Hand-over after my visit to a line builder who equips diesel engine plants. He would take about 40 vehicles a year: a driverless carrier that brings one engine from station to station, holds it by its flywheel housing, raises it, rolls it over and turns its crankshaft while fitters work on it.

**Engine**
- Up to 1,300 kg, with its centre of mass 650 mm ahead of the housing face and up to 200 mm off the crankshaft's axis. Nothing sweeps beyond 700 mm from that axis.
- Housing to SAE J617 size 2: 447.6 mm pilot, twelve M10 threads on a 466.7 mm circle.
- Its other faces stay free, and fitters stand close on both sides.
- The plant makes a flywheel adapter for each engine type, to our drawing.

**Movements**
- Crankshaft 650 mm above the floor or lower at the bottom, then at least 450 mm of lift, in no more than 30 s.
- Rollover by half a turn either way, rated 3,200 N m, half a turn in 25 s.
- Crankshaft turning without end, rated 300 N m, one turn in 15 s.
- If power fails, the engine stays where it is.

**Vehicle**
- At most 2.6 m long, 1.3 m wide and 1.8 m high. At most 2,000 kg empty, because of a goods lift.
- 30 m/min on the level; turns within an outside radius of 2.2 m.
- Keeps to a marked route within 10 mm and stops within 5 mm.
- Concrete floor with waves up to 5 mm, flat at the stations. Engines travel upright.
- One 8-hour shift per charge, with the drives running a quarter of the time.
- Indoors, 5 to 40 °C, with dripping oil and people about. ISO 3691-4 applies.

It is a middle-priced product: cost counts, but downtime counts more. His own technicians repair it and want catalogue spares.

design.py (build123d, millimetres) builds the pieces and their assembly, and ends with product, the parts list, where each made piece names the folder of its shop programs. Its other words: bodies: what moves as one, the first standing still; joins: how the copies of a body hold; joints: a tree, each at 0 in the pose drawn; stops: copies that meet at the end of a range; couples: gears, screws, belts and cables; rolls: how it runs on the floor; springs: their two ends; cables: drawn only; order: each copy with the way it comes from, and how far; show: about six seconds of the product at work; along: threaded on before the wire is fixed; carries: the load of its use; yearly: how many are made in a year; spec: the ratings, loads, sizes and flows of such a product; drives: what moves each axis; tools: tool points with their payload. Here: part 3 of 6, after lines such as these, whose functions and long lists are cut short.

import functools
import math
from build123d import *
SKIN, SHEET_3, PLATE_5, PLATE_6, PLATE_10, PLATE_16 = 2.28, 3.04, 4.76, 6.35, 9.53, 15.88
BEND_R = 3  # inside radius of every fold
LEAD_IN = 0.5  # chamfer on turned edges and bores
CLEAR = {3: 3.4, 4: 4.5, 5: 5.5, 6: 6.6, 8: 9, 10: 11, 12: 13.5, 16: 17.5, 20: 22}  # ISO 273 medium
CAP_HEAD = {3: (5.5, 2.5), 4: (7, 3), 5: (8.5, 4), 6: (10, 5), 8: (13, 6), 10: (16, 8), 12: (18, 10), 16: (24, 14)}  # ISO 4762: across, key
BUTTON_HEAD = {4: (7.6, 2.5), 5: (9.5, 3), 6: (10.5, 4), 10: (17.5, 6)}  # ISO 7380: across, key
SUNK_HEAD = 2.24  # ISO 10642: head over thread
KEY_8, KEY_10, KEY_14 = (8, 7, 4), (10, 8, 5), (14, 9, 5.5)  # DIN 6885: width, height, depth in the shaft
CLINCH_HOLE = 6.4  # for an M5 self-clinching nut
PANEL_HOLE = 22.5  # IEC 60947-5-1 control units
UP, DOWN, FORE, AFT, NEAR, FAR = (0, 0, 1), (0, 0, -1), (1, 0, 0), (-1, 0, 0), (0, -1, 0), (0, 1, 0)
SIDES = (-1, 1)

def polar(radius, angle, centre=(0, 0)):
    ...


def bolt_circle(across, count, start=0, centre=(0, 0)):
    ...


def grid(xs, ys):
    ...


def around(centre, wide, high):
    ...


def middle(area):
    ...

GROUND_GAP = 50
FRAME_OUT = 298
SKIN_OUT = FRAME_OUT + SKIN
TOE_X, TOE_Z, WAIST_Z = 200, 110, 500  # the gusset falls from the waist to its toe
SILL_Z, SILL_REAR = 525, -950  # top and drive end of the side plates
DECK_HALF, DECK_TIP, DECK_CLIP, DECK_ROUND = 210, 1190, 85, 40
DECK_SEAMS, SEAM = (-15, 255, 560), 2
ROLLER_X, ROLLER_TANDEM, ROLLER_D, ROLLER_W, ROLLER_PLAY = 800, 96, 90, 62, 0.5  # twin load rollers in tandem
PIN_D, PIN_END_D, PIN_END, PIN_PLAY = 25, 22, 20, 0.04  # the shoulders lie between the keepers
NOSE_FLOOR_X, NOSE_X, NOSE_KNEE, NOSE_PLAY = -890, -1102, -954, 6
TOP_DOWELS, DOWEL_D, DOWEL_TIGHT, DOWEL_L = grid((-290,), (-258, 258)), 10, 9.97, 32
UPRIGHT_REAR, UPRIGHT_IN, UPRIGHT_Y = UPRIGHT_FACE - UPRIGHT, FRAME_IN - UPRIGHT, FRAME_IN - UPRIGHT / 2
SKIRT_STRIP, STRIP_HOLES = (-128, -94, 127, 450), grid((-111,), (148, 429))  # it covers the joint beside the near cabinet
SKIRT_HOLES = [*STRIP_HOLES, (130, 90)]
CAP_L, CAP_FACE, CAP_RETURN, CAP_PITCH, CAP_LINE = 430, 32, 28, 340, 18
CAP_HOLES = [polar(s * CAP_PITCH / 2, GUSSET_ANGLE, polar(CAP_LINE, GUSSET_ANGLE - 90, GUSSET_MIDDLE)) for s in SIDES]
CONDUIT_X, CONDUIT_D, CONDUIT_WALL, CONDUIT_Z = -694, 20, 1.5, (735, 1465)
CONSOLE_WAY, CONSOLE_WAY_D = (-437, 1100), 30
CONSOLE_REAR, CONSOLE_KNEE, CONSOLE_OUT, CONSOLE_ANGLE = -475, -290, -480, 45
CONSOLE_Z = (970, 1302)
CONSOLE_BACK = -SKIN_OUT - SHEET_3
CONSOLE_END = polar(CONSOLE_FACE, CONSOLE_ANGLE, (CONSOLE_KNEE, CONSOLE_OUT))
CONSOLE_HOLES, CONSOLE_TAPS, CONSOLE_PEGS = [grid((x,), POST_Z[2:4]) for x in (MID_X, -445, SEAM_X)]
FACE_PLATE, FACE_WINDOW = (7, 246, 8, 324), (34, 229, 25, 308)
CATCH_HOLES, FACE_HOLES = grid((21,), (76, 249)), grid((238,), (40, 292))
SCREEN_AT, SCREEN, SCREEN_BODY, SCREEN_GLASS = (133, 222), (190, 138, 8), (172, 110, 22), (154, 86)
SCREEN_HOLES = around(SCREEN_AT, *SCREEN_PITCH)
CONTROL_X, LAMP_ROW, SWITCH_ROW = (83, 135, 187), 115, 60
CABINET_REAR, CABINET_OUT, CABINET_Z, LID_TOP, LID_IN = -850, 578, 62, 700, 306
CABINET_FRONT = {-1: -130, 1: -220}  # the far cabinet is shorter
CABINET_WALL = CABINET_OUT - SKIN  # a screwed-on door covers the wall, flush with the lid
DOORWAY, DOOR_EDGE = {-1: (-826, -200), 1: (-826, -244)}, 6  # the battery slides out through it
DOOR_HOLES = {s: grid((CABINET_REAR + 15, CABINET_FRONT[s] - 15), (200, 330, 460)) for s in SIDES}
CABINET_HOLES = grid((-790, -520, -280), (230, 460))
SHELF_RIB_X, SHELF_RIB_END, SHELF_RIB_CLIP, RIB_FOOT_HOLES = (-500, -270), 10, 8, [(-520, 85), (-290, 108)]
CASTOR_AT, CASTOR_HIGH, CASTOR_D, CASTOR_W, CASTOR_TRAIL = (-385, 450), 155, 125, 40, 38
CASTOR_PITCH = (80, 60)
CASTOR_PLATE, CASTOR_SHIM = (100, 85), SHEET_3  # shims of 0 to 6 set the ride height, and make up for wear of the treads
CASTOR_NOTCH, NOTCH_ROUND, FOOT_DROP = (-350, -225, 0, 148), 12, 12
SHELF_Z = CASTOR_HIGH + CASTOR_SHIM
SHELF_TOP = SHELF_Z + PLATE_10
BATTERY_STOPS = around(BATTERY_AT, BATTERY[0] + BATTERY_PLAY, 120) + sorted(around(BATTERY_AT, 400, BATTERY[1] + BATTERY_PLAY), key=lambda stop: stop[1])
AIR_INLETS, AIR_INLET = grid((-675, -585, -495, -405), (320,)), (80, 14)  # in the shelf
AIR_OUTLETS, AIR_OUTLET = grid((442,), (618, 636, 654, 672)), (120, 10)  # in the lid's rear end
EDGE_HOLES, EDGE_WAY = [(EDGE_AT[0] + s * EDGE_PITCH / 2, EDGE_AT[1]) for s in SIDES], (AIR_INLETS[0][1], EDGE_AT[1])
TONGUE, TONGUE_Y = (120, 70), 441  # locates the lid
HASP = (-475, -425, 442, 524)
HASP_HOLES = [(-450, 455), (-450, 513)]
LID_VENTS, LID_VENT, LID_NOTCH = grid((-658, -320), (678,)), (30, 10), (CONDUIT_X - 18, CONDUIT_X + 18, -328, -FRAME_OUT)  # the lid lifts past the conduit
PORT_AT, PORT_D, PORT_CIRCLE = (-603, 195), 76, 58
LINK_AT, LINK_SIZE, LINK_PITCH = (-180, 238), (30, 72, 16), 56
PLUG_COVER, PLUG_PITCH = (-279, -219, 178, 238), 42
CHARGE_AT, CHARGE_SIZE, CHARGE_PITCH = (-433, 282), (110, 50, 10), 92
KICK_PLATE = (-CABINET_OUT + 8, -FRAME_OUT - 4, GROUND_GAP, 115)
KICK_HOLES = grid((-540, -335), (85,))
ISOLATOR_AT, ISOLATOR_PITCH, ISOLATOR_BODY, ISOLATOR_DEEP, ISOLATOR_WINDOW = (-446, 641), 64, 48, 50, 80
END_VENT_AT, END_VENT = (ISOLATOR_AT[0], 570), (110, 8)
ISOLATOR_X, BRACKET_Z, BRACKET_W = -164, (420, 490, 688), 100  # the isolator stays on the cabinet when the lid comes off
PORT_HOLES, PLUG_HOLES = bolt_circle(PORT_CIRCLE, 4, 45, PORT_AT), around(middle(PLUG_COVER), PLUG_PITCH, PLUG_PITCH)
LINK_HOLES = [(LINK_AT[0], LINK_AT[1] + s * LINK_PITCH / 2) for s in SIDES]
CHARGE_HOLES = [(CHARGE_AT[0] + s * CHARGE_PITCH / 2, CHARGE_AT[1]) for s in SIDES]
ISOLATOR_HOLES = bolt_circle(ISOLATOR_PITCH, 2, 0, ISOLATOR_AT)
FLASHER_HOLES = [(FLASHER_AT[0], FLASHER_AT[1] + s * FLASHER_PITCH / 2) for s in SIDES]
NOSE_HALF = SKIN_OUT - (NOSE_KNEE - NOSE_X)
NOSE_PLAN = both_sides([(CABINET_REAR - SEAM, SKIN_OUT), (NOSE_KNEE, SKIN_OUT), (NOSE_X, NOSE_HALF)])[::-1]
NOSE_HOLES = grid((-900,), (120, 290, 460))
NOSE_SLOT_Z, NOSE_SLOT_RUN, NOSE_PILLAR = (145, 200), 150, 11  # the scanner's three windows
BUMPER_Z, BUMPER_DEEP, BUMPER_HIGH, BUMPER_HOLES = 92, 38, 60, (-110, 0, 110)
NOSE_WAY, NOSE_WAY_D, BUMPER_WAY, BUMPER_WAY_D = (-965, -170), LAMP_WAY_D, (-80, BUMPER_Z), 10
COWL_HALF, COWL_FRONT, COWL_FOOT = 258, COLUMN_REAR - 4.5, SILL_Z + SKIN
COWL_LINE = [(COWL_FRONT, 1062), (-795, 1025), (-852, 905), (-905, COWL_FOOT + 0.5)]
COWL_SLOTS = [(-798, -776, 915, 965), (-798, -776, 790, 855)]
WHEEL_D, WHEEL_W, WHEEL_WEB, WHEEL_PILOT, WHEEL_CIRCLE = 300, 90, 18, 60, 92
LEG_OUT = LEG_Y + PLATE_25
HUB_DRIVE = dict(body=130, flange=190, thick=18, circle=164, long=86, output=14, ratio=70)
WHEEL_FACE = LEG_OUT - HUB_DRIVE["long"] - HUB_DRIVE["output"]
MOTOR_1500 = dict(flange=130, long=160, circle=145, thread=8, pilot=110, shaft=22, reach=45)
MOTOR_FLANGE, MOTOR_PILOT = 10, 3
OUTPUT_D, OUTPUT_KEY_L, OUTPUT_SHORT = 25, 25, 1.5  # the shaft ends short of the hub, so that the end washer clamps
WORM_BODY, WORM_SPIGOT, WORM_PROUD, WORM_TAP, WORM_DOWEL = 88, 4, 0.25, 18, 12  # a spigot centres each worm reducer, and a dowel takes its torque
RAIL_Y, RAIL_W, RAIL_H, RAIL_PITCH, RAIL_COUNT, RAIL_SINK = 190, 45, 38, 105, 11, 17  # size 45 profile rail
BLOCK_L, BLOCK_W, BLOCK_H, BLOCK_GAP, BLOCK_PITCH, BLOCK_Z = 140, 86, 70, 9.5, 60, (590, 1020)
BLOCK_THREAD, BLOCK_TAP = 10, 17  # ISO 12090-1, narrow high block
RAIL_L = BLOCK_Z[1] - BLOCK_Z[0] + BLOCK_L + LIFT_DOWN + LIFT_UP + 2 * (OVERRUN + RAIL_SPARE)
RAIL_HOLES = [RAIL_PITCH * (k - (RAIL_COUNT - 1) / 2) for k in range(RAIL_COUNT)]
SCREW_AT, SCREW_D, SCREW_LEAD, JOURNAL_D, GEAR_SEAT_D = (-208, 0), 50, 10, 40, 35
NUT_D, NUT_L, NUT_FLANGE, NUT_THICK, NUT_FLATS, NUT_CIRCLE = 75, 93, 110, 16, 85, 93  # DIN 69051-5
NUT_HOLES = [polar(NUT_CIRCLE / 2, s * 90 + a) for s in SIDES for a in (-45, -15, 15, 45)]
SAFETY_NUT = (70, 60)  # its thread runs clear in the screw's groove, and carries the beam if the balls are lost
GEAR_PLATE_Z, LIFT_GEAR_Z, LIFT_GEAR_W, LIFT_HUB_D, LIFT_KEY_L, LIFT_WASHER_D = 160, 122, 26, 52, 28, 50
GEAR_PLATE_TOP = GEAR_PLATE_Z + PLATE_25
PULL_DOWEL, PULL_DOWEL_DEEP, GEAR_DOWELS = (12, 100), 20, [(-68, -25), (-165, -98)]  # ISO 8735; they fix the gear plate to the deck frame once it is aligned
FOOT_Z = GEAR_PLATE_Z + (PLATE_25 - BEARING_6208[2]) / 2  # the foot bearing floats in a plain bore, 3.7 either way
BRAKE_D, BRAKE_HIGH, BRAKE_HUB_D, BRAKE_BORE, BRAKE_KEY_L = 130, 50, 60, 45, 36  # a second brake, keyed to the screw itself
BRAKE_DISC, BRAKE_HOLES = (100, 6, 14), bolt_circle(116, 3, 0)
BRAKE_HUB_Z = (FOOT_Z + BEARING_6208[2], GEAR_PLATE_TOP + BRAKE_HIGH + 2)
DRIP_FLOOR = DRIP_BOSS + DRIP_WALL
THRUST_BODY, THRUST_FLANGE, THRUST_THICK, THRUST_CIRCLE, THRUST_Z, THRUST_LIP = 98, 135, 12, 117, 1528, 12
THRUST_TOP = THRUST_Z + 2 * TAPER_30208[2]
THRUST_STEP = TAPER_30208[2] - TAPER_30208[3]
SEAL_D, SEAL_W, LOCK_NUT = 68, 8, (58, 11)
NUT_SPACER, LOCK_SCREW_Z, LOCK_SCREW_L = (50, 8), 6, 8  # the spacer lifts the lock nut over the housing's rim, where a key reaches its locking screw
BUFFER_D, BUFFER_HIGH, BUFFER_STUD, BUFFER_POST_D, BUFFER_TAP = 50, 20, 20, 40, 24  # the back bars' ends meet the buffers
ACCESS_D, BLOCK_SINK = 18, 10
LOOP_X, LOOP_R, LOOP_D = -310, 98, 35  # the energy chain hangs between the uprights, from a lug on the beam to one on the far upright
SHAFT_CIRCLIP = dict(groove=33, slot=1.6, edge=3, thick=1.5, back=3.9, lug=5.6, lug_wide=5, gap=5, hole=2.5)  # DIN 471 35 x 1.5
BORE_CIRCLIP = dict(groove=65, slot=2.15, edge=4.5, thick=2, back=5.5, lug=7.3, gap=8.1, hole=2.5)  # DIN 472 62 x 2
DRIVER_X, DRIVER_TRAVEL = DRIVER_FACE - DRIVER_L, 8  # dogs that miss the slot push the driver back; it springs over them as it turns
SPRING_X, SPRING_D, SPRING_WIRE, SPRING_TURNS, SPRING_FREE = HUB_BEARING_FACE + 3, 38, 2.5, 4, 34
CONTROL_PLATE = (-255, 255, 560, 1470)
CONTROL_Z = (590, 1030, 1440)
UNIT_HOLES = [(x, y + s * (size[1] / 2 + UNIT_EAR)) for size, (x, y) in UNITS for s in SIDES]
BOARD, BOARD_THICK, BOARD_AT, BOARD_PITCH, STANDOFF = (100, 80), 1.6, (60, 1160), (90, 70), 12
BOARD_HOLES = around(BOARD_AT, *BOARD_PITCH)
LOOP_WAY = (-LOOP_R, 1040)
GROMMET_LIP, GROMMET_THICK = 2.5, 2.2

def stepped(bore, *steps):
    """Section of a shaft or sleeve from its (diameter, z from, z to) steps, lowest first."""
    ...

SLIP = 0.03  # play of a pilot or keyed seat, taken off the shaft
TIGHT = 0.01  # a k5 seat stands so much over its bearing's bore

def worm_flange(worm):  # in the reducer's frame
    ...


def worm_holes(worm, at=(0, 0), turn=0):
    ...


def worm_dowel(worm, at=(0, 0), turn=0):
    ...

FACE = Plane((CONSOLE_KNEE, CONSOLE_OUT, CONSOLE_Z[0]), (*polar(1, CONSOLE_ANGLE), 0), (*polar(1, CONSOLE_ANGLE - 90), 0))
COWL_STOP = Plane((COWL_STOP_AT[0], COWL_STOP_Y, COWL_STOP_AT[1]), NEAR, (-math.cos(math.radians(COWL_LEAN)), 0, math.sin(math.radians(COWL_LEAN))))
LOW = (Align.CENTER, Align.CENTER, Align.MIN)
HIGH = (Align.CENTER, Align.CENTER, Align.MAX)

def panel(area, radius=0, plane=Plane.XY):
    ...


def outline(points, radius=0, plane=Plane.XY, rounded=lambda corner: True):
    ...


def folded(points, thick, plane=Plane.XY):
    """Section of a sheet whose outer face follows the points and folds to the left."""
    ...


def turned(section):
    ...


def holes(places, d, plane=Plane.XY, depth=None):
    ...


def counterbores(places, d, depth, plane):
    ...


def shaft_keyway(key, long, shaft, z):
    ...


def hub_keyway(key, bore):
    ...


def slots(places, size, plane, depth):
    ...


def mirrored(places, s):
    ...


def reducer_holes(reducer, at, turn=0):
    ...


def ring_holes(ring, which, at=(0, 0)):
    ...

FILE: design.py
def make_conduit():
    with BuildPart() as tube:
        Cylinder(CONDUIT_D / 2, CONDUIT_Z[1] - CONDUIT_Z[0], align=LOW)
        Hole(CONDUIT_D / 2 - CONDUIT_WALL)
    return tube.part


def skirt(s):
    start, low, fold = CABINET_FRONT[s] + SEAM, GROUND_GAP + SEAM, TOE_X + BEND_R + SKIN
    with BuildPart() as sheet:
        extrude(outline([(start, low), (TOE_X, low), (TOE_X, TOE_Z), (0, WAIST_Z), (start, WAIST_Z)]), SKIN, dir=UP)
        extrude(folded([(TOE_X - 20, -SKIN), (fold, -SKIN), (fold, FRAME_OUT - DECK_HALF - SEAM)], SKIN, Plane((0, low, 0), FORE, FAR)), TOE_Z - low, dir=FAR)
        holes(SKIRT_HOLES + CAP_HOLES, CLEAR[5])
    return sheet.part


def make_near_skirt():
    return skirt(-1)


def make_far_skirt():
    with BuildPart() as sheet:
        add(skirt(1))
        mirror(about=Plane.XY, mode=Mode.REPLACE)
    return sheet.part


def make_skirt_strip():
    with BuildPart() as sheet:
        extrude(panel(SKIRT_STRIP, 2), SKIN)
        holes(STRIP_HOLES, CLEAR[5])
    return sheet.part


def make_gusset_cap():
    fold = BEND_R + SKIN
    with BuildPart() as cap:
        extrude(folded([(fold, SKIN - CAP_RETURN), (fold, SKIN), (-CAP_FACE, SKIN)], SKIN, Plane.YZ), CAP_L / 2, both=True)
        holes(grid((-CAP_PITCH / 2, CAP_PITCH / 2), (-CAP_LINE,)), CLEAR[5])
    return cap.part


# ---- Console
CONSOLE_PLAN = [(CONSOLE_REAR, CONSOLE_BACK), (CONSOLE_REAR, CONSOLE_OUT), (CONSOLE_KNEE, CONSOLE_OUT), CONSOLE_END]
CONSOLE_TIP = (CONSOLE_END[0] + CONSOLE_BACK - CONSOLE_END[1], CONSOLE_BACK)


def make_console_back():
    with BuildPart() as sheet:
        extrude(panel((CONSOLE_REAR, CONSOLE_TIP[0] + SKIN, *CONSOLE_Z)), SHEET_3)
        holes(CONSOLE_HOLES, CLEAR[5])
        holes(CONSOLE_TAPS, CLINCH_HOLE)
        holes(CONSOLE_PEGS, BUTTON_HEAD[5][0] + 1.5)  # over the heads of the panel's screws
        holes([CONSOLE_WAY], CONSOLE_WAY_D + 2 * GROMMET_LIP + 3)
    return sheet.part


def make_console_shell():
    face = Plane((CONSOLE_KNEE, CONSOLE_OUT, 0), FACE.x_dir, FACE.z_dir)
    with BuildPart() as shell:
        extrude(folded(CONSOLE_PLAN, SKIN, Plane.XY.offset(SKIN)), CONSOLE_Z[1] - CONSOLE_Z[0] - 2 * SKIN, dir=UP)
        extrude(panel(FACE_WINDOW, 5, face), -SKIN, mode=Mode.SUBTRACT)
        holes(CATCH_HOLES + FACE_HOLES, CLINCH_HOLE, face, 2 * SKIN)
    return shell.part


def make_console_end():
    with BuildPart() as sheet:
        extrude(outline([*CONSOLE_PLAN[:3], CONSOLE_TIP], BEND_R + SKIN, rounded=lambda corner: corner.Y < CONSOLE_OUT + 1), SKIN, dir=UP)
    return sheet.part


def make_console_face():
    with BuildPart() as sheet:
        extrude(panel(FACE_PLATE, 4), SKIN)
        with Locations(SCREEN_AT):
            Box(SCREEN_BODY[0] + 2, SCREEN_BODY[1] + 2, SKIN, align=LOW, mode=Mode.SUBTRACT)
        holes(SCREEN_HOLES, CLEAR[4])
        holes(CATCH_HOLES + FACE_HOLES, CLEAR[5])
        holes(grid(CONTROL_X, (LAMP_ROW, SWITCH_ROW)), PANEL_HOLE)
    return sheet.part


# ---- Cabinets; s is -1 on the near side
CABINET_FACE = Plane((0, -CABINET_OUT, 0), FORE, NEAR)
WALL_FACE = Plane((0, -CABINET_WALL, 0), FORE, NEAR)
CABINET_END, CABINET_LEAD = Plane((CABINET_FRONT[-1], 0, 0), FAR, FORE), Plane((CABINET_REAR, 0, 0), NEAR, AFT)


def castor_notch(s):
    return CASTOR_NOTCH[0], min(CASTOR_NOTCH[1], CABINET_FRONT[s] - 40), *CASTOR_NOTCH[2:]


def cabinet_wall(s):
    front = CABINET_FRONT[s]
    plan = [(CABINET_REAR, -FRAME_OUT), (CABINET_REAR, -CABINET_WALL), (front, -CABINET_WALL), (front, -FRAME_OUT)]
    with BuildPart() as sheet:
        extrude(folded(plan, SHEET_3, Plane.XY.offset(GROUND_GAP)), WAIST_Z - GROUND_GAP, dir=UP)
        with Locations((CASTOR_NOTCH[0], -CABINET_OUT, CABINET_Z)):  # only the deck end reaches down to the chassis
            Box(-CABINET_REAR, CABINET_OUT, 2 * FOOT_DROP, align=(Align.MAX, Align.MIN, Align.MAX), mode=Mode.SUBTRACT)
        for opening in (castor_notch(s), (*DOORWAY[s], SHELF_TOP - 2, LID_TOP)):
            extrude(panel(opening, NOTCH_ROUND, WALL_FACE), -SHEET_3, mode=Mode.SUBTRACT)
        holes(RIB_FOOT_HOLES[:1], ACCESS_D, WALL_FACE, 2 * SHEET_3)  # a driver reaches this screw here, and the other through the notch
        holes(DOOR_HOLES[s], CLINCH_HOLE, WALL_FACE, 2 * SHEET_3)
        holes(EDGE_HOLES, CLEAR[5], CABINET_LEAD, 2 * SHEET_3)
        holes([EDGE_WAY], BUMPER_WAY_D, CABINET_LEAD, 2 * SHEET_3)
    return sheet.part


def door(s):
    with BuildPart() as sheet:
        extrude(panel((CABINET_REAR + DOOR_EDGE, CABINET_FRONT[s] - DOOR_EDGE, GROUND_GAP, WAIST_Z - 1), 2), SKIN)
        extrude(panel((CABINET_REAR, CASTOR_NOTCH[0], 0, CABINET_Z)), SKIN, mode=Mode.SUBTRACT)
        extrude(panel(castor_notch(s), NOTCH_ROUND), SKIN, mode=Mode.SUBTRACT)
        holes(DOOR_HOLES[s], CLEAR[5])
        holes(HASP_HOLES[:1], CLINCH_HOLE)
    return sheet.part


def make_near_door():
    with BuildPart() as sheet:
        add(door(-1))
        holes(PORT_HOLES + PLUG_HOLES, CLINCH_HOLE)
        holes([PORT_AT], 36)
        holes([middle(PLUG_COVER)], 30)
        with Locations(LINK_AT):  # the data link stays on the wall
            Box(LINK_SIZE[0] + 4, LINK_SIZE[1] + 4, SKIN, align=LOW, mode=Mode.SUBTRACT)
    return sheet.part


def make_far_door():
    return door(1)


def make_near_cabinet():
    with BuildPart() as sheet:
        add(cabinet_wall(-1))
        holes(LINK_HOLES, CLINCH_HOLE, WALL_FACE, 2 * SHEET_3)
        holes([LINK_AT], 14, WALL_FACE, 2 * SHEET_3)
        holes(CHARGE_HOLES + KICK_HOLES, CLINCH_HOLE, CABINET_END, 2 * SHEET_3)
        extrude(panel((CHARGE_AT[0] - 36, CHARGE_AT[0] + 36, CHARGE_AT[1] - 18, CHARGE_AT[1] + 18), 3, CABINET_END), -SHEET_3, mode=Mode.SUBTRACT)
    return sheet.part


def make_far_cabinet():
    with BuildPart() as sheet:
        add(cabinet_wall(1))
        mirror(about=Plane.XZ, mode=Mode.REPLACE)
    return sheet.part


def cabinet_back(s):
    with BuildPart() as plate:
        extrude(panel((CABINET_REAR + SHEET_3, CABINET_FRONT[s] - SHEET_3, CABINET_Z, WAIST_Z)), PLATE_6)
        holes(CABINET_HOLES + RIB_FOOT_HOLES, CLEAR[10])
    return plate.part


def make_near_back():
    return cabinet_back(-1)


def make_far_back():
    return cabinet_back(1)


def shelf(s):
    with BuildPart() as plate:
        across = sorted((s * (FRAME_OUT + PLATE_6), s * (CABINET_WALL - SHEET_3)))
        extrude(panel((CABINET_REAR + SHEET_3, CABINET_FRONT[s] - SHEET_3, *across), 5), PLATE_10)
        holes(mirrored(around(CASTOR_AT, *CASTOR_PITCH), s), 8)
        holes(mirrored(BATTERY_STOPS, s), 10)
        slots(mirrored(AIR_INLETS, s), AIR_INLET, Plane.XY.offset(PLATE_10), PLATE_10)
    return plate.part


def make_near_shelf():
    return shelf(-1)


def make_far_shelf():
    return shelf(1)


def make_shelf_rib():  # its corner is clipped for the weld between shelf and back
    root, tip, clip = FRAME_OUT + PLATE_6, CABINET_WALL - SHEET_3, SHELF_RIB_CLIP
    with BuildPart() as rib:
        extrude(outline([(root, CABINET_Z), (tip, SHELF_Z - SHELF_RIB_END), (tip, SHELF_Z), (root + clip, SHELF_Z), (root, SHELF_Z - clip)]), PLATE_10, dir=UP)
    return rib.part


def make_castor_shim():
    with BuildPart() as shim:
        extrude(panel(centred(*CASTOR_PLATE), 8), CASTOR_SHIM)
        holes(around((0, 0), *CASTOR_PITCH), CLEAR[8])
    return shim.part


def make_isolator_bracket():
    with BuildPart() as bracket:
        extrude(panel((SHEET_3 - CABINET_WALL, -FRAME_OUT - PLATE_6, *BRACKET_Z[:2])), PLATE_6)
        extrude(panel((ISOLATOR_AT[0] - BRACKET_W / 2, ISOLATOR_AT[0] + BRACKET_W / 2, *BRACKET_Z[::2]), 10), PLATE_6)
        holes([ISOLATOR_AT], ISOLATOR_BODY + 2)
        holes(ISOLATOR_HOLES, 4)
    return bracket.part


def make_lid_tongue():
    with BuildPart() as tongue:
        extrude(panel((-TONGUE[0] / 2, TONGUE[0] / 2, -TONGUE[1] / 2, TONGUE[1] / 2), 10), SHEET_3)
    return tongue.part


def lid(s):
    front, fold, gap = CABINET_FRONT[s], BEND_R + SKIN, 0.3
    with BuildPart() as sheet:
        extrude(folded([(-LID_IN, WAIST_Z), (-LID_IN, LID_TOP), (-CABINET_OUT, LID_TOP), (-CABINET_OUT, WAIST_Z)], SKIN, Plane.YZ.offset(CABINET_REAR + fold)), front - CABINET_REAR - 2 * fold, dir=FORE)
        extrude(folded([(front, WAIST_Z), (front, LID_TOP), (CABINET_REAR, LID_TOP), (CABINET_REAR, WAIST_Z)], SKIN, Plane.XZ.offset(LID_IN + fold)), CABINET_OUT - LID_IN - 2 * fold, dir=NEAR)
        for x in (CABINET_REAR, front - SKIN):  # the ends reach out to close the corners
            extrude(panel((SKIN + gap - CABINET_OUT, -LID_IN - SKIN - gap, WAIST_Z, LID_TOP - fold - SKIN), plane=Plane.YZ.offset(x)), SKIN)
        for y in (LID_IN, CABINET_OUT - SKIN):
            extrude(panel((CABINET_REAR + SKIN, front - SKIN, WAIST_Z, LID_TOP - fold - SKIN), plane=Plane.XZ.offset(y)), SKIN)
        for area in (LID_NOTCH, (LID_NOTCH[0], front - SKIN, -LID_IN - fold, 0)):  # along the column the lid has no wall, so that it lifts clear of the cables
            extrude(panel(area), LID_TOP, mode=Mode.SUBTRACT)
        slots(LID_VENTS, LID_VENT, CABINET_FACE, SKIN)
        slots(AIR_OUTLETS, AIR_OUTLET, CABINET_LEAD, SKIN)
        holes(HASP_HOLES[1:], CLINCH_HOLE, CABINET_FACE, 2 * SKIN)
        holes(mirrored(FLASHER_HOLES, -1), CLEAR[5], Plane.XY.offset(LID_TOP), 2 * SKIN)
    return sheet.part


def make_near_lid():
    with BuildPart() as sheet:
        add(lid(-1))
        holes([ISOLATOR_AT], ISOLATOR_WINDOW, CABINET_END, 2 * SKIN)
        slots([END_VENT_AT], END_VENT, CABINET_END, SKIN)
    return sheet.part


def make_far_lid():
    with BuildPart() as sheet:
        add(lid(1))
        mirror(about=Plane.XZ, mode=Mode.REPLACE)
    return sheet.part


def make_hasp():
    with BuildPart() as plate:
        centre = middle(HASP)[0]
        extrude(panel((HASP[0], HASP[1], WAIST_Z - 8, HASP[3]), 4), SKIN)
        extrude(panel((centre - 11, centre + 11, HASP[2], WAIST_Z), 8), SKIN)
        holes(HASP_HOLES, CLEAR[5])
    return plate.part


def make_port_cover():
    with BuildPart() as plate:
        Cylinder(PORT_D / 2, SKIN, align=LOW)
        holes(bolt_circle(PORT_CIRCLE, 4, 45), CLEAR[5])
    return plate.part


def make_plug_cover():
    with BuildPart() as plate:
        extrude(panel(PLUG_COVER, 4), SKIN)
        holes(PLUG_HOLES, CLEAR[5])
    return plate.part


def make_kick_plate():
    with BuildPart() as plate:
        extrude(panel(KICK_PLATE, 3), SKIN)
        holes(KICK_HOLES, CLEAR[5])
    return plate.part


# ---- Nose and cowl
def make_nose_wall():
    with BuildPart() as sheet:
        extrude(folded(NOSE_PLAN, SKIN, Plane.XY.offset(GROUND_GAP + SEAM)), SILL_Z - GROUND_GAP - SEAM, dir=UP)
        for s in SIDES:
            corner = Plane((NOSE_X, s * NOSE_HALF, 0), (-s, -1, 0), (-1, s, 0))
            extrude(panel((*sorted(-s * run for run in (NOSE_PILLAR, NOSE_SLOT_RUN)), *NOSE_SLOT_Z), 6, corner), -SKIN, mode=Mode.SUBTRACT)
            holes(NOSE_HOLES, CLEAR[5], Plane.XZ.offset(s * FRAME_OUT), 2 * SKIN)
        extrude(panel((NOSE_PILLAR - NOSE_HALF, NOSE_HALF - NOSE_PILLAR, *NOSE_SLOT_Z), 6, Plane.YZ.offset(NOSE_X)), SKIN, mode=Mode.SUBTRACT)
        holes(grid(BUMPER_HOLES, (BUMPER_Z,)), CLEAR[5], Plane.YZ.offset(NOSE_X), 2 * SKIN)
        holes([BUMPER_WAY], BUMPER_WAY_D, Plane.YZ.offset(NOSE_X), 2 * SKIN)
    return sheet.part


def make_nose_top():
    with BuildPart() as sheet:
        extrude(outline([(COWL_FRONT, SKIN_OUT), *NOSE_PLAN[1:-1], (COWL_FRONT, -SKIN_OUT)], BEND_R + SKIN, rounded=lambda corner: corner.X < SILL_REAR), SKIN, dir=UP)
        extrude(panel((COWL_LINE[-1][0] + 12, COWL_FRONT + 30, 12 - COWL_HALF, COWL_HALF - 12), 10), SKIN, mode=Mode.SUBTRACT)
    return sheet.part


def make_cowl():
    with BuildPart() as sheet:
        extrude(folded(COWL_LINE, SKIN, Plane.XZ), COWL_HALF, both=True)
        holes([(0, 0)], PANEL_HOLE, COWL_STOP, 2 * SKIN)
    return sheet.part


def make_cowl_cheek():
    with BuildPart() as sheet:
        extrude(outline([*COWL_LINE[:-1], (COWL_LINE[-1][0], COWL_FOOT), (COWL_FRONT, COWL_FOOT)]), SKIN, dir=UP)
        for slot in COWL_SLOTS:  # the fan draws its air here
            extrude(panel(slot, 5), SKIN, mode=Mode.SUBTRACT)
    return sheet.part


# ---- Electrics
def make_control_plate():
    with BuildPart() as plate:
        extrude(panel(CONTROL_PLATE, 6), PLATE_6)
        holes(grid((-UPRIGHT_Y, UPRIGHT_Y), CONTROL_Z), CLEAR[6])
        holes(UNIT_HOLES, 5)
        holes(BOARD_HOLES, 3)
        holes([LOOP_WAY], LOOP_D)
    return plate.part


def make_relay_board():
    with BuildPart() as board:
        Box(*BOARD, BOARD_THICK, align=LOW)
        holes(around((0, 0), *BOARD_PITCH), 3.2)
    return board.part


# ---- Standard parts
def shank(d, long):
    with BuildPart() as stem:
        Cylinder(d / 2, long, align=HIGH)
        chamfer(stem.edges().sort_by(Axis.Z)[0], min(0.6, 0.12 * d))
    return stem.part


def hexagon(across, z=0):
    with BuildSketch(Plane.XY.offset(z)) as sketch:
        RegularPolygon(across / 2, 6, major_radius=False)
    return sketch.sketch


@functools.cache
def make_cap_screw(d, long):
    across, key = CAP_HEAD[d]
    with BuildPart() as screw:
        Cylinder(across / 2, d, align=LOW)
        chamfer(screw.edges().sort_by(Axis.Z)[-1], 0.1 * d)
        extrude(hexagon(key, d), -0.55 * d, mode=Mode.SUBTRACT)
        add(shank(d, long))
    return screw.part


@functools.cache
def make_button_screw(d, long):
    (across, key), high = BUTTON_HEAD[d], 0.55 * d
    with BuildPart() as screw:
        with BuildSketch(Plane.XZ):
            with BuildLine():
                Polyline((0.65 * key, high), (0, high), (0, 0), (across / 2, 0), (across / 2, 0.15 * high))
                RadiusArc((across / 2, 0.15 * high), (0.65 * key, high), -0.6 * across)
            make_face()
        revolve(axis=Axis.Z)
        extrude(hexagon(key, high), -0.6 * high, mode=Mode.SUBTRACT)
        add(shank(d, long))
    return screw.part


@functools.cache
def make_sunk_screw(d, long):
    with BuildPart() as screw:
        Cone(d / 2, SUNK_HEAD * d / 2, (SUNK_HEAD - 1) * d / 2, align=HIGH)
        add(shank(d, long))
        extrude(hexagon(BUTTON_HEAD[d][1]), -0.4 * d, mode=Mode.SUBTRACT)
    return screw.part


@functools.cache
def make_hexagon_bolt(d, long):
    with BuildPart() as bolt:
        extrude(hexagon(1.5 * d), 0.625 * d)
        add(shank(d, long))
    return bolt.part


@functools.cache
def make_set_screw(d, long):
    with BuildPart() as screw:
        add(shank(d, long))
        extrude(hexagon(d / 2), -0.5 * d, mode=Mode.SUBTRACT)
    return screw.part


@functools.cache
def make_knurled_screw(d, long):
    with BuildPart() as screw:
        Cylinder(d, 1.5 * d, align=LOW)
        with Locations((0, 0, 1.5 * d)):
            Cylinder(2 * d, 0.8 * d, align=LOW)
        add(shank(d, long))
    return screw.part


def make_thin_nut(d, across, high):
    with BuildPart() as nut:
        extrude(hexagon(across), high)
        Hole(d / 2)
    return nut.part


def make_washer(bore, across, thick):
    with BuildPart() as washer:
        Cylinder(across / 2, thick, align=LOW)
        Hole(bore / 2)
    return washer.part


def make_clinch_nut():
    with BuildPart() as nut:
        Cylinder(8.7 / 2, 2, align=LOW)
        Cylinder(CLINCH_HOLE / 2, 0.9, align=HIGH)
        Hole(5 / 2)
    return nut.part


def make_dowel(d, long):
    with BuildPart() as pin:
        Cylinder(d / 2, long, align=LOW)
        chamfer(pin.edges().filter_by(GeomType.CIRCLE), LEAD_IN)
    return pin.part


def make_pull_dowel():
    with BuildPart() as pin:
        add(make_dowel(*PULL_DOWEL))
        holes([(0, 0)], 6, Plane.XY.offset(PULL_DOWEL[1]), 12)
    return pin.part


def make_grease_nipple():  # DIN 71412 A
    with BuildPart() as nipple:
        extrude(hexagon(7), 3)
        revolve(outline([(0, 3), (3, 3), (2.45, 4.4), (2.45, 5.8), (3.25, 6.8), (3.25, 7.9), (1.6, 10.5), (0, 10.5)], plane=Plane.XZ), Axis.Z)
        add(shank(6, 5.5))
    return nipple.part


def make_buffer():  # its seat lies on z = 0
    with BuildPart() as buffer:
        revolve(turned(stepped(0, (BUFFER_D, 0, 3), (BUFFER_D - 2, 3, BUFFER_HIGH - 4), (BUFFER_D, BUFFER_HIGH - 4, BUFFER_HIGH))), Axis.Z)
        add(shank(10, BUFFER_STUD))
    return buffer.part


def make_driver_spring():  # as fitted, with ground ends
    long = DRIVER_X - SPRING_X
    with BuildPart() as spring:
        with BuildLine(mode=Mode.PRIVATE) as coil:
            Helix(long / SPRING_TURNS, long, SPRING_D / 2)
        with BuildSketch(Plane(coil.line @ 0, z_dir=coil.line % 0)) as wire:
            Circle(SPRING_WIRE / 2)
        sweep(wire.sketch, coil.line, is_frenet=True)
        split(bisect_by=Plane.XY.offset(0.01))
        split(bisect_by=Plane.XY.offset(long - 0.01), keep=Keep.BOTTOM)
    return spring.part


def make_key(key, long, shaft):  # drawn in its shaft, on +x
    with BuildPart() as bar:
        with BuildSketch(Plane((shaft / 2 - key[2], 0, 0), UP, FORE)):
            SlotOverall(long, key[0])
        extrude(amount=key[1])
    return bar.part


def sleeve(inside, outside, wide):
    with BuildPart() as ring:
        revolve(turned(stepped(inside, (outside, 0, wide))), Axis.Z)
    return ring.part


def ball_track(bearing, play=0):
    bore, outer, wide = bearing
    with BuildPart() as track:
        with Locations((0, 0, wide / 2)):
            Torus((bore + outer) / 4, 0.15 * (outer - bore) + play)
    return track.part


def make_inner_ring(bearing, balls=True):
    bore, outer, wide = bearing
    with BuildPart() as ring:
        add(sleeve(bore, bore + 0.32 * (outer - bore), wide))
        if balls:
            add(ball_track(bearing, 0.05), mode=Mode.SUBTRACT)
    return ring.part


def make_outer_ring(bearing, balls=True):  # its balls or needles and seals are drawn as one band
    bore, outer, wide = bearing
    with BuildPart() as ring:
        add(sleeve(outer - 0.32 * (outer - bore), outer, wide))
        with Locations((0, 0, 1)):
            add(sleeve(bore + 0.32 * (outer - bore) + 0.1, outer - 2, wide - 2))
        if balls:
            add(ball_track(bearing))
    return ring.part


TAPER_ROLLER_BEARING_BORE = 40  # bore
TAPER_ROLLER_BEARING_OD = 80  # outside diameter
TAPER_ROLLER_BEARING_T = 19.75  # width in all, back to back
TAPER_ROLLER_BEARING_B = 18  # width of the inner ring
TAPER_ROLLER_BEARING_CW = 16  # width of the outer ring
TAPER_ROLLER_BEARING_RI = 1.5  # inner ring: corner radius at the back, smallest
TAPER_ROLLER_BEARING_RO = 1.5  # outer ring: corner radius at the back, smallest
TAPER_ROLLER_BEARING_ROLLER = 9.4  # roller diameter, middle
TAPER_ROLLER_BEARING_N = 17  # rollers
TAPER_ROLLER_BEARING_ANGLE = 13.856  # outer raceway from the axis
TAPER_ROLLER_BEARING_LEAN = 11.992  # roller axis from the shaft's axis
TAPER_ROLLER_BEARING_APEX = -131.026  # height where the cones meet
TAPER_ROLLER_BEARING_S = 144.387  # from there to the roller's middle


def make_taper_roller_bearing_outer_ring():
    slope = math.tan(math.radians(TAPER_ROLLER_BEARING_ANGLE))
    with BuildPart() as ring:
        Cylinder(TAPER_ROLLER_BEARING_OD / 2, TAPER_ROLLER_BEARING_CW, align=(Align.CENTER, Align.CENTER, Align.MIN))
        fillet(ring.edges().filter_by(GeomType.CIRCLE).sort_by(Axis.Z)[0], TAPER_ROLLER_BEARING_RO)
        Cone(0.04 - TAPER_ROLLER_BEARING_APEX * slope, 0.04 + (TAPER_ROLLER_BEARING_CW - TAPER_ROLLER_BEARING_APEX) * slope, TAPER_ROLLER_BEARING_CW, align=(Align.CENTER, Align.CENTER, Align.MIN), mode=Mode.SUBTRACT)
    return ring.part


def make_taper_roller_bearing_inner_ring():
    half = math.radians(TAPER_ROLLER_BEARING_ANGLE - TAPER_ROLLER_BEARING_LEAN)  # the roller's own taper
    slope = math.tan(math.radians(TAPER_ROLLER_BEARING_LEAN) - half)
    long = 0.68 * TAPER_ROLLER_BEARING_B
    low, high = TAPER_ROLLER_BEARING_T - 0.87 * TAPER_ROLLER_BEARING_B, TAPER_ROLLER_BEARING_T - 0.19 * TAPER_ROLLER_BEARING_B  # the raceway lies between two ribs
    r_low, r_high = (low - TAPER_ROLLER_BEARING_APEX) * slope + 0.05, (high - TAPER_ROLLER_BEARING_APEX) * slope + 0.05
    cage = (TAPER_ROLLER_BEARING_BORE + TAPER_ROLLER_BEARING_OD) / 4 + 0.2 * TAPER_ROLLER_BEARING_ROLLER
    flare = 0.41 * TAPER_ROLLER_BEARING_B * math.tan(math.radians(TAPER_ROLLER_BEARING_LEAN))
    with BuildPart() as ring:
        with Locations((0, 0, (low + high) / 2)):
            Cone(cage - flare, cage + flare, 0.82 * TAPER_ROLLER_BEARING_B)
            Cone(cage - flare - 0.12 * TAPER_ROLLER_BEARING_ROLLER, cage + flare - 0.12 * TAPER_ROLLER_BEARING_ROLLER, 0.82 * TAPER_ROLLER_BEARING_B, mode=Mode.SUBTRACT)
        with Locations(*[Rot(0, 0, 360 * k / TAPER_ROLLER_BEARING_N) * Pos(0, 0, TAPER_ROLLER_BEARING_APEX) * Rot(0, TAPER_ROLLER_BEARING_LEAN, 0) * Pos(0, 0, TAPER_ROLLER_BEARING_S) for k in range(TAPER_ROLLER_BEARING_N)]):
            Cone((TAPER_ROLLER_BEARING_S - long / 2) * math.tan(half), (TAPER_ROLLER_BEARING_S + long / 2) * math.tan(half), long)
        with BuildSketch(Plane.XZ):
            Polygon((TAPER_ROLLER_BEARING_BORE / 2, TAPER_ROLLER_BEARING_T - TAPER_ROLLER_BEARING_B), (r_low + 0.12 * TAPER_ROLLER_BEARING_ROLLER, TAPER_ROLLER_BEARING_T - TAPER_ROLLER_BEARING_B), (r_low + 0.12 * TAPER_ROLLER_BEARING_ROLLER, low), (r_low, low), (r_high, high),
                    (r_high + 0.35 * TAPER_ROLLER_BEARING_ROLLER, high), (r_high + 0.35 * TAPER_ROLLER_BEARING_ROLLER, TAPER_ROLLER_BEARING_T), (TAPER_ROLLER_BEARING_BORE / 2, TAPER_ROLLER_BEARING_T), align=None)
        revolve(axis=Axis.Z)
        fillet(ring.edges().filter_by(GeomType.CIRCLE).group_by(Axis.Z)[-1].sort_by(SortBy.RADIUS)[0], TAPER_ROLLER_BEARING_RI)
    return ring.part


def make_shaft_circlip():
    clip = SHAFT_CIRCLIP
    inner, across = clip["groove"] / 2, (clip["gap"] + clip["lug_wide"]) / 2
    with BuildPart() as ring:
        with BuildSketch() as flat:
            with Locations((0, 0.2 * clip["back"])):
                Circle(inner + 0.8 * clip["back"])  # off centre: the ring thins towards its lugs
            with Locations(*[(s * across, -0.6 * inner) for s in SIDES]):
                Rectangle(clip["lug_wide"], inner + clip["lug"], align=(Align.CENTER, Align.MAX))
            Circle(inner + clip["lug"], mode=Mode.INTERSECT)
            Circle(inner, mode=Mode.SUBTRACT)
            Rectangle(clip["gap"], inner + 2 * clip["lug"], align=(Align.CENTER, Align.MAX), mode=Mode.SUBTRACT)
            fillet(flat.vertices(), 0.15 * clip["back"])
            with Locations(*[(s * across, -math.sqrt((inner + clip["lug"] - clip["hole"]) ** 2 - across**2)) for s in SIDES]):
                Circle(clip["hole"] / 2, mode=Mode.SUBTRACT)  # for the pliers
        extrude(amount=clip["thick"])
    return ring.part


def make_bore_circlip():
    clip = BORE_CIRCLIP
    outer, across = clip["groove"] / 2, clip["gap"] / 2 + clip["hole"]
    reach = outer - clip["lug"] + clip["hole"]
    turn = math.asin(across / reach)
    with BuildPart() as ring:
        with BuildSketch() as flat:
            Circle(outer + clip["back"])
            with Locations((0, -0.2 * clip["back"])):
                Circle(outer - 0.8 * clip["back"], mode=Mode.SUBTRACT)  # off centre: the ring thins towards its lugs
            with Locations(Rot(0, 0, math.degrees(turn)) * Pos(-clip["gap"] / 4, -outer)):
                Rectangle(2 * clip["hole"] + clip["gap"] / 2, 2 * clip["lug"])
            mirror(about=Plane.YZ)
            Circle(outer, mode=Mode.INTERSECT)
            Rectangle(clip["gap"], 2 * outer, align=(Align.CENTER, Align.MAX), mode=Mode.SUBTRACT)
            fillet(flat.vertices(), 0.2 * clip["back"])
            with Locations(*[(s * across, -reach * math.cos(turn)) for s in SIDES]):
                Circle(clip["hole"] / 2, mode=Mode.SUBTRACT)  # for the pliers
        extrude(amount=clip["thick"])
    return ring.part


def make_shaft_seal():
    with BuildPart() as seal:
        revolve(outline([(SCREW_D / 2, 5), (SCREW_D / 2 + 2, 0), (SEAL_D / 2, 0), (SEAL_D / 2, SEAL_W), (SEAL_D / 2 - 2, SEAL_W), (SEAL_D / 2 - 2, 2), (SCREW_D / 2 + 3.5, 2), (SCREW_D / 2 + 2.5, 7)], plane=Plane.XZ), Axis.Z)
    return seal.part


LOCK_SCREW = Plane((*polar(JOURNAL_D / 2 + LOCK_SCREW_L, 45), LOCK_SCREW_Z), UP, (*polar(1, 45), 0))  # between two of the nut's slots


def make_lock_nut():
    across, high = LOCK_NUT
    with BuildPart() as nut:
        Cone(across / 2 - 4, across / 2, 4, align=LOW)
        with Locations((0, 0, 4)):
            Cylinder(across / 2, high - 4, align=LOW)
        Hole(JOURNAL_D / 2)
        with PolarLocations(across / 2, 4):
            Box(5, 6, high, align=LOW, mode=Mode.SUBTRACT)
        holes([(0, 0)], 6, LOCK_SCREW, LOCK_SCREW_L + 1)
    return nut.part


def roller_track(ring, play):
    r, mid = ring["track"] / 2 + play, ring["wide"] / 2
    return [(r, 0), (r, mid - 9), (r + 9, mid), (r, mid + 9), (r, ring["wide"])]


def make_slewing_outer(ring):
    with BuildPart() as part:
        revolve(turned([(ring["outer"] / 2, 0), (ring["outer"] / 2, ring["wide"]), *roller_track(ring, 0.1)[::-1]]), Axis.Z)
        counterbores(ring_holes(ring, "outer"), ring["thread"], ring["thread"] + 1, Plane.XY.offset(ring["wide"]))
    return part.part


def make_slewing_inner(ring):  # the crossed rollers are drawn as a ridge
    with BuildPart() as part:
        revolve(turned([*roller_track(ring, -0.1), (ring["bore"] / 2, ring["wide"]), (ring["bore"] / 2, 0)]), Axis.Z)
        holes(ring_holes(ring, "inner"), ring["thread"])
    return part.part


def rail_section(play=0):
    half = RAIL_W / 2 + play
    right = [(half, 0), (half, 14), (half - 6, 20), (half - 6, 25), (half, 30), (half, RAIL_H - 2 + play), (half - 2, RAIL_H + play)]
    return outline(right + [(-y, z) for y, z in right[::-1]], plane=Plane.YZ)


def make_rail():
    with BuildPart() as rail:
        extrude(rail_section(), RAIL_L / 2, both=True)
        counterbores(grid(RAIL_HOLES, (0,)), 12, RAIL_SINK, Plane.XY.offset(RAIL_H))
    return rail.part


def make_guide_block():
    with BuildPart() as block:
        with Locations((0, 0, BLOCK_GAP)):
            Box(0.7 * BLOCK_L, BLOCK_W, BLOCK_H - BLOCK_GAP, align=LOW)
            Box(BLOCK_L, BLOCK_W - 3, BLOCK_H - BLOCK_GAP - 3, align=LOW)  # end caps and wipers
        extrude(rail_section(0.05), BLOCK_L, both=True, mode=Mode.SUBTRACT)
        holes(around((0, 0), BLOCK_PITCH, BLOCK_PITCH), BLOCK_THREAD, Plane.XY.offset(BLOCK_H), BLOCK_TAP)
    return block.part


SCREW_FOOT, SCREW_NECK, SCREW_SHOULDER = LIFT_GEAR_Z + OUTPUT_SHORT, BRAKE_HUB_Z[1] + DRIP_FLOOR, THRUST_Z + THRUST_STEP
LIFT_KEY_Z, LOCK_NUT_Z = (SCREW_FOOT + GEAR_PLATE_Z) / 2, THRUST_TOP - THRUST_STEP + NUT_SPACER[1]
SCREW_TOP = LOCK_NUT_Z + LOCK_NUT[1] + 2

def make_ball_screw():
    brake_seat = BRAKE_HUB_Z[0] + 0.5  # the end screw clamps gear, bearing, brake hub and drip cup against the shoulder
    with BuildPart() as screw:
        revolve(turned(stepped(0, (GEAR_SEAT_D - SLIP, SCREW_FOOT, FOOT_Z + 0.5), (JOURNAL_D + TIGHT, FOOT_Z + 0.5, brake_seat), (BRAKE_BORE - SLIP, brake_seat, SCREW_NECK),
                               (SCREW_D, SCREW_NECK, SCREW_SHOULDER), (JOURNAL_D + TIGHT, SCREW_SHOULDER, SCREW_TOP))), Axis.Z)
        shaft_keyway(KEY_10, LIFT_KEY_L, GEAR_SEAT_D, LIFT_KEY_Z)
        shaft_keyway(KEY_14, BRAKE_KEY_L, BRAKE_BORE, sum(BRAKE_HUB_Z) / 2)
        holes([(0, 0)], 10, Plane.XY.offset(SCREW_FOOT), 26)
    return screw.part


NUT_NIPPLE = Plane((0, 1 - NUT_FLANGE / 2, NUT_THICK / 2), FORE, NEAR)


def flanged_nut(d, low, high):  # the flange's seat lies on z = 0
    with BuildPart() as nut:
        Cylinder(NUT_FLANGE / 2, NUT_THICK, align=LOW)
        Box(NUT_FLATS, NUT_FLANGE - 2, NUT_THICK, align=LOW, mode=Mode.INTERSECT)
        with Locations((0, 0, low)):
            Cylinder(d / 2, high - low, align=LOW)
        Hole(SCREW_D / 2 + 0.2)
        holes(NUT_HOLES, CLEAR[10])
    return nut.part


def make_ball_nut():
    with BuildPart() as nut:
        add(flanged_nut(NUT_D - SLIP, NUT_THICK - NUT_L, 0))
        holes([(0, 0)], 6, NUT_NIPPLE, 8)
    return nut.part


def make_safety_nut():
    return flanged_nut(SAFETY_NUT[0], NUT_THICK, SAFETY_NUT[1])


def make_brake_stator():  # friction flange, spacer, armature and magnet
    disc, low, high = BRAKE_DISC
    with BuildPart() as stator:
        revolve(turned(stepped(BRAKE_HUB_D + 2, (BRAKE_D, 0, BRAKE_HIGH))), Axis.Z)
        with Locations((0, 0, low)):
            Cylinder(disc / 2 + 1, high - low, align=LOW, mode=Mode.SUBTRACT)
        holes(BRAKE_HOLES, CLEAR[6])
    return stator.part


def make_brake_rotor():  # the disc floats on the hub's splines; they are drawn as one
    (disc, low, high), (foot, top) = BRAKE_DISC, [z - GEAR_PLATE_TOP for z in BRAKE_HUB_Z]
    with BuildPart() as rotor:
        revolve(turned(stepped(BRAKE_BORE, (BRAKE_HUB_D, foot, low + 0.2), (disc, low + 0.2, high - 0.2), (BRAKE_HUB_D, high - 0.2, top))), Axis.Z)
        hub_keyway(KEY_14, BRAKE_BORE)
    return rotor.part


# ---- Motors and reducers
def motor_holes(motor):
    return bolt_circle(motor["circle"], 4, 45)


def motor_socket(motor):  # where the plug of the hybrid cable ends
    return motor["flange"] / 2 + 20, 0, motor["long"] - 42


def make_motor_stator(motor):  # flange face on z = 0; stator, brake and encoder stand behind each other
    size, long, body = motor["flange"], motor["long"], motor["flange"] - 2
    brake, encoder = long - 62, long - 24
    with BuildPart() as stator:
        extrude(panel((-size / 2, size / 2, -size / 2, size / 2), 4), MOTOR_FLANGE)
        revolve(turned(stepped(0, (motor["pilot"] - SLIP, -MOTOR_PILOT, MOTOR_FLANGE), (body, MOTOR_FLANGE, brake), (body - 2, brake, brake + 2), (body, brake + 2, encoder), (0.8 * body, encoder, long))), Axis.Z)
        with Locations(Location(motor_socket(motor), (0, 90, 0))):
            Cylinder(11, 30, align=HIGH)
        revolve(outline(stepped(0, (motor["shaft"] + 0.1, -MOTOR_PILOT, 17), (0.55 * body + 1, 17, brake - 7), (motor["shaft"] + 0.1, brake - 7, brake + 14), (0.7 * body + 1, brake + 14, brake + 22), (motor["shaft"] + 0.1, brake + 22, encoder + 6), (0.5 * body + 1, encoder + 6, encoder + 12)), plane=Plane.XZ), Axis.Z, mode=Mode.SUBTRACT)
        holes(motor_holes(motor), CLEAR[motor["thread"]], Plane.XY, MOTOR_FLANGE)
    return stator.part


def make_motor_rotor(motor):  # shaft, magnets, brake disc and encoder disc
    long, body, shaft = motor["long"], motor["flange"] - 2, motor["shaft"]
    brake, encoder = long - 62, long - 24
    with BuildPart() as rotor:
        revolve(outline(stepped(0, (shaft, -motor["reach"], 17.2), (0.55 * body, 17.2, brake - 7.2), (shaft, brake - 7.2, brake + 15), (0.7 * body, brake + 15, brake + 21), (shaft, brake + 21, encoder + 8), (0.5 * body, encoder + 8, encoder + 10)), plane=Plane.XZ), Axis.Z)
    return rotor.part


COLLAR_D, COLLAR_Z, INPUT_D, SUN, SLIT = 46, (-17, -5), 34, 16, 1.5  # a reducer's input: slit collar, journal and sun pinion
COLLAR_SCREW = Plane((16.5, 4, sum(COLLAR_Z) / 2), FORE, FAR)


def motor_seat(motor, plane):
    holes([(0, 0)], motor["pilot"], plane, MOTOR_PILOT + 1)
    holes([(0, 0)], COLLAR_D + 1, plane, 0.2 - COLLAR_Z[0])
    holes([(0, 0)], INPUT_D + 0.2, plane, motor["reach"] + 8)
    holes(motor_holes(motor), motor["thread"], plane, 14)
    with Locations(plane.location * COLLAR_SCREW.location):  # the key reaches the collar's screw here
        Cylinder(5, 100, align=LOW, mode=Mode.SUBTRACT)


def input_shaft(motor, reach):  # from the motor's flange face down to the sun pinion's end
    journal = -motor["reach"] - 7.8
    with BuildPart() as shaft:
        revolve(outline(stepped(0, (SUN, -reach, journal), (INPUT_D, journal, COLLAR_Z[0]), (COLLAR_D, *COLLAR_Z)), plane=Plane.XZ), Axis.Z)
        Hole(motor["shaft"] / 2, motor["reach"] + 1)
        Box(COLLAR_D, SLIT, 6 - COLLAR_Z[0], align=(Align.MIN, Align.CENTER, Align.MAX), mode=Mode.SUBTRACT)
        holes([(0, 0)], 5, COLLAR_SCREW, COLLAR_D / 2)
        holes([(0, 0)], CLEAR[5], COLLAR_SCREW, COLLAR_SCREW.origin.Y)
        with Locations(COLLAR_SCREW):
            Cylinder(4.5, COLLAR_D / 2, align=LOW, mode=Mode.SUBTRACT)
    return shaft.part


CARRIER_Z, OUTPUT_SHOULDER = (22, 44), 32


def make_planetary_case(reducer):  # mounting face on z = 0
    size, long = reducer["size"], reducer["long"]
    with BuildPart() as case:
        for z in (0, long - 24):
            extrude(panel((-size / 2, size / 2, -size / 2, size / 2), 8, Plane.XY.offset(z)), 24)
        Cylinder(size / 2 - 1, long, align=LOW)
        Cylinder((reducer["nose"] - SLIP) / 2, reducer["nose_long"], align=HIGH)
        revolve(outline(stepped(0, (OUTPUT_SHOULDER + 0.1, -reducer["nose_long"], CARRIER_Z[0] - 0.2), (0.8 * size, CARRIER_Z[0] - 0.2, CARRIER_Z[1] + 0.2), (SUN + 1, CARRIER_Z[1] + 0.2, long)), plane=Plane.XZ), Axis.Z, mode=Mode.SUBTRACT)
        motor_seat(reducer["motor"], Plane.XY.offset(long))
        holes(reducer_holes(reducer, (0, 0)), 8, Plane.XY, 18)
    return case.part


def output_end(reducer):
    return -reducer["shoulder"] - reducer["hub"] + OUTPUT_SHORT


def output_key(reducer):
    return (output_end(reducer) - reducer["shoulder"]) / 2


def make_planetary_output(reducer):
    with BuildPart() as shaft:
        revolve(turned(stepped(0, (OUTPUT_D - SLIP, output_end(reducer), -reducer["shoulder"]), (OUTPUT_SHOULDER, -reducer["shoulder"], CARRIER_Z[0]), (0.8 * reducer["size"] - 2, *CARRIER_Z))), Axis.Z)
        shaft_keyway(KEY_8, OUTPUT_KEY_L, OUTPUT_D, output_key(reducer))
        holes([(0, 0)], 8, Plane.XY.offset(output_end(reducer)), 20)
        holes([(0, 0)], SUN + 0.4, Plane.XY.offset(CARRIER_Z[1]), SUN + 0.5)
    return shaft.part


def make_planetary_input(reducer):
    return input_shaft(reducer["motor"], reducer["long"] - CARRIER_Z[1] + SUN)


HUB_CARRIER = (-HUB_DRIVE["long"] + 8, -HUB_DRIVE["long"] + 30)


def make_wheel_reducer_case():  # the flange's seat lies on z = 0, the motor above
    with BuildPart() as case:
        revolve(turned(stepped(0, (HUB_DRIVE["body"] - SLIP, -HUB_DRIVE["long"], 0), (HUB_DRIVE["flange"], 0, HUB_DRIVE["thick"]))), Axis.Z)
        revolve(outline(stepped(0, (80.1, -HUB_DRIVE["long"], HUB_CARRIER[0] - 0.2), (110, HUB_CARRIER[0] - 0.2, HUB_CARRIER[1] + 0.2), (SUN + 1, HUB_CARRIER[1] + 0.2, 0)), plane=Plane.XZ), Axis.Z, mode=Mode.SUBTRACT)
        motor_seat(MOTOR_1500, Plane.XY.offset(HUB_DRIVE["thick"]))
        holes(bolt_circle(HUB_DRIVE["circle"], 4), CLEAR[12])
    return case.part


def make_wheel_reducer_output():
    face = WHEEL_FACE - LEG_OUT
    with BuildPart() as hub:
        revolve(turned(stepped(0, (WHEEL_PILOT - SLIP, face - 8, face), (118, face, -HUB_DRIVE["long"] - 0.5), (80, -HUB_DRIVE["long"] - 0.5, HUB_CARRIER[0]), (108, *HUB_CARRIER))), Axis.Z)
        holes(bolt_circle(WHEEL_CIRCLE, 8), 10, Plane.XY.offset(face), HUB_DRIVE["output"])
        holes([(0, 0)], SUN + 0.4, Plane.XY.offset(HUB_CARRIER[1]), SUN + 0.5)
    return hub.part


def make_wheel_reducer_input():
    return input_shaft(MOTOR_1500, HUB_DRIVE["thick"] - HUB_CARRIER[1] + SUN)


TREAD = 20


def make_wheel_centre():
    rim, half = WHEEL_D / 2 - TREAD, WHEEL_W / 2
    with BuildPart() as centre:
        revolve(outline([(WHEEL_PILOT / 2, WHEEL_FACE - WHEEL_WEB), (rim - 14, WHEEL_FACE - WHEEL_WEB), (rim - 12, -half), (rim, -half), (rim, half), (rim - 12, half), (rim - 18, WHEEL_FACE), (WHEEL_PILOT / 2, WHEEL_FACE)], plane=Plane.XZ), Axis.Z)
        holes(bolt_circle(WHEEL_CIRCLE, 8), CLEAR[10])
    return centre.part


def make_wheel_tread():
    with BuildPart() as tread:
        Cylinder(WHEEL_D / 2, WHEEL_W)
        fillet(tread.edges().filter_by(GeomType.CIRCLE), 6)
        Hole(WHEEL_D / 2 - TREAD)
    return tread.part


WORM_D, WORM_RIM = 26, 30


def worm_wheel_r(worm):
    return worm["size"] - WORM_D / 2 - 1


def make_worm_case(worm):  # mounting face on z = 0, the worm beside the wheel on +x, the motor on +y
    centres, wide, r, flange = worm["size"], worm["wide"], worm["r"], worm_flange(worm)
    body = [-(wide + s * WORM_BODY) / 2 for s in (1, -1)]
    with BuildPart() as case:
        revolve(turned(stepped(worm["hub"] + 0.1, (worm["bosses"][1], -wide, body[0]), (2 * r, *body), (worm["bosses"][0], body[1], 0), (worm["spigot"] - SLIP, 0, WORM_SPIGOT))), Axis.Z)
        extrude(panel((centres - WORM_BODY / 2, centres + WORM_BODY / 2, -r, r + 6), 8, Plane.XY.offset(-wide / 2)), WORM_BODY / 2 - 1, both=True)
        with Locations(flange):
            Cylinder(42, worm["input"] - r, align=HIGH)  # planetary first stage
        extrude(panel((-45, 45, -45, 45), 4, flange), -16)
        with Locations((0, 0, -wide / 2)):
            Cylinder(worm_wheel_r(worm) + 2, WORM_RIM + 0.4, mode=Mode.SUBTRACT)
        motor_seat(worm["motor"], flange)
        holes([(0, 0)], SUN + 0.1, flange, worm["input"] + 61)
        holes([(0, 0)], WORM_D + 4, flange.offset(-worm["input"]), 31)
        holes(worm_holes(worm), worm["thread"], Plane.XY, WORM_TAP)
        holes([worm_dowel(worm)], DOWEL_D, Plane.XY, WORM_DOWEL + 2)
    return case.part


def make_worm_wheel(worm):
    rim = [-(worm["wide"] + s * WORM_RIM) / 2 for s in (1, -1)]
    with BuildPart() as wheel:
        revolve(turned(stepped(worm["bore"], (worm["hub"], -worm["wide"] - WORM_PROUD, rim[0]), (2 * worm_wheel_r(worm), *rim), (worm["hub"], rim[1], WORM_SPIGOT + WORM_PROUD))), Axis.Z)
        hub_keyway(worm["key"], worm["bore"])
    return wheel.part


def make_worm(worm):
    with BuildPart() as shaft:
        add(input_shaft(worm["motor"], worm["input"] + 60))
        with Locations((0, 0, -worm["input"])):
            Cylinder(WORM_D / 2, 60)
    return shaft.part


# ---- Wheels
def make_load_roller():  # its two ball bearings are drawn as one with it
    with BuildPart() as roller:
        Cylinder(ROLLER_D / 2, ROLLER_W - 2)
        fillet(roller.edges().filter_by(GeomType.CIRCLE), 3)
        Cylinder(17, ROLLER_W)
        Hole(PIN_D / 2)
    return roller.part


CASTOR_AXLE, CASTOR_RACE = (CASTOR_TRAIL, 0, CASTOR_D / 2 - CASTOR_HIGH), 14


def make_castor_plate():
    with BuildPart() as plate:
        extrude(panel(centred(*CASTOR_PLATE), 8), -4)
        Cylinder(32, CASTOR_RACE, align=HIGH)
        revolve(outline(stepped(0, (40, -CASTOR_RACE - 7.2, -CASTOR_RACE - 4.2), (20, -CASTOR_RACE - 4.2, 0)), plane=Plane.XZ), Axis.Z)  # king pin
        holes(around((0, 0), *CASTOR_PITCH), CLEAR[8])
    return plate.part
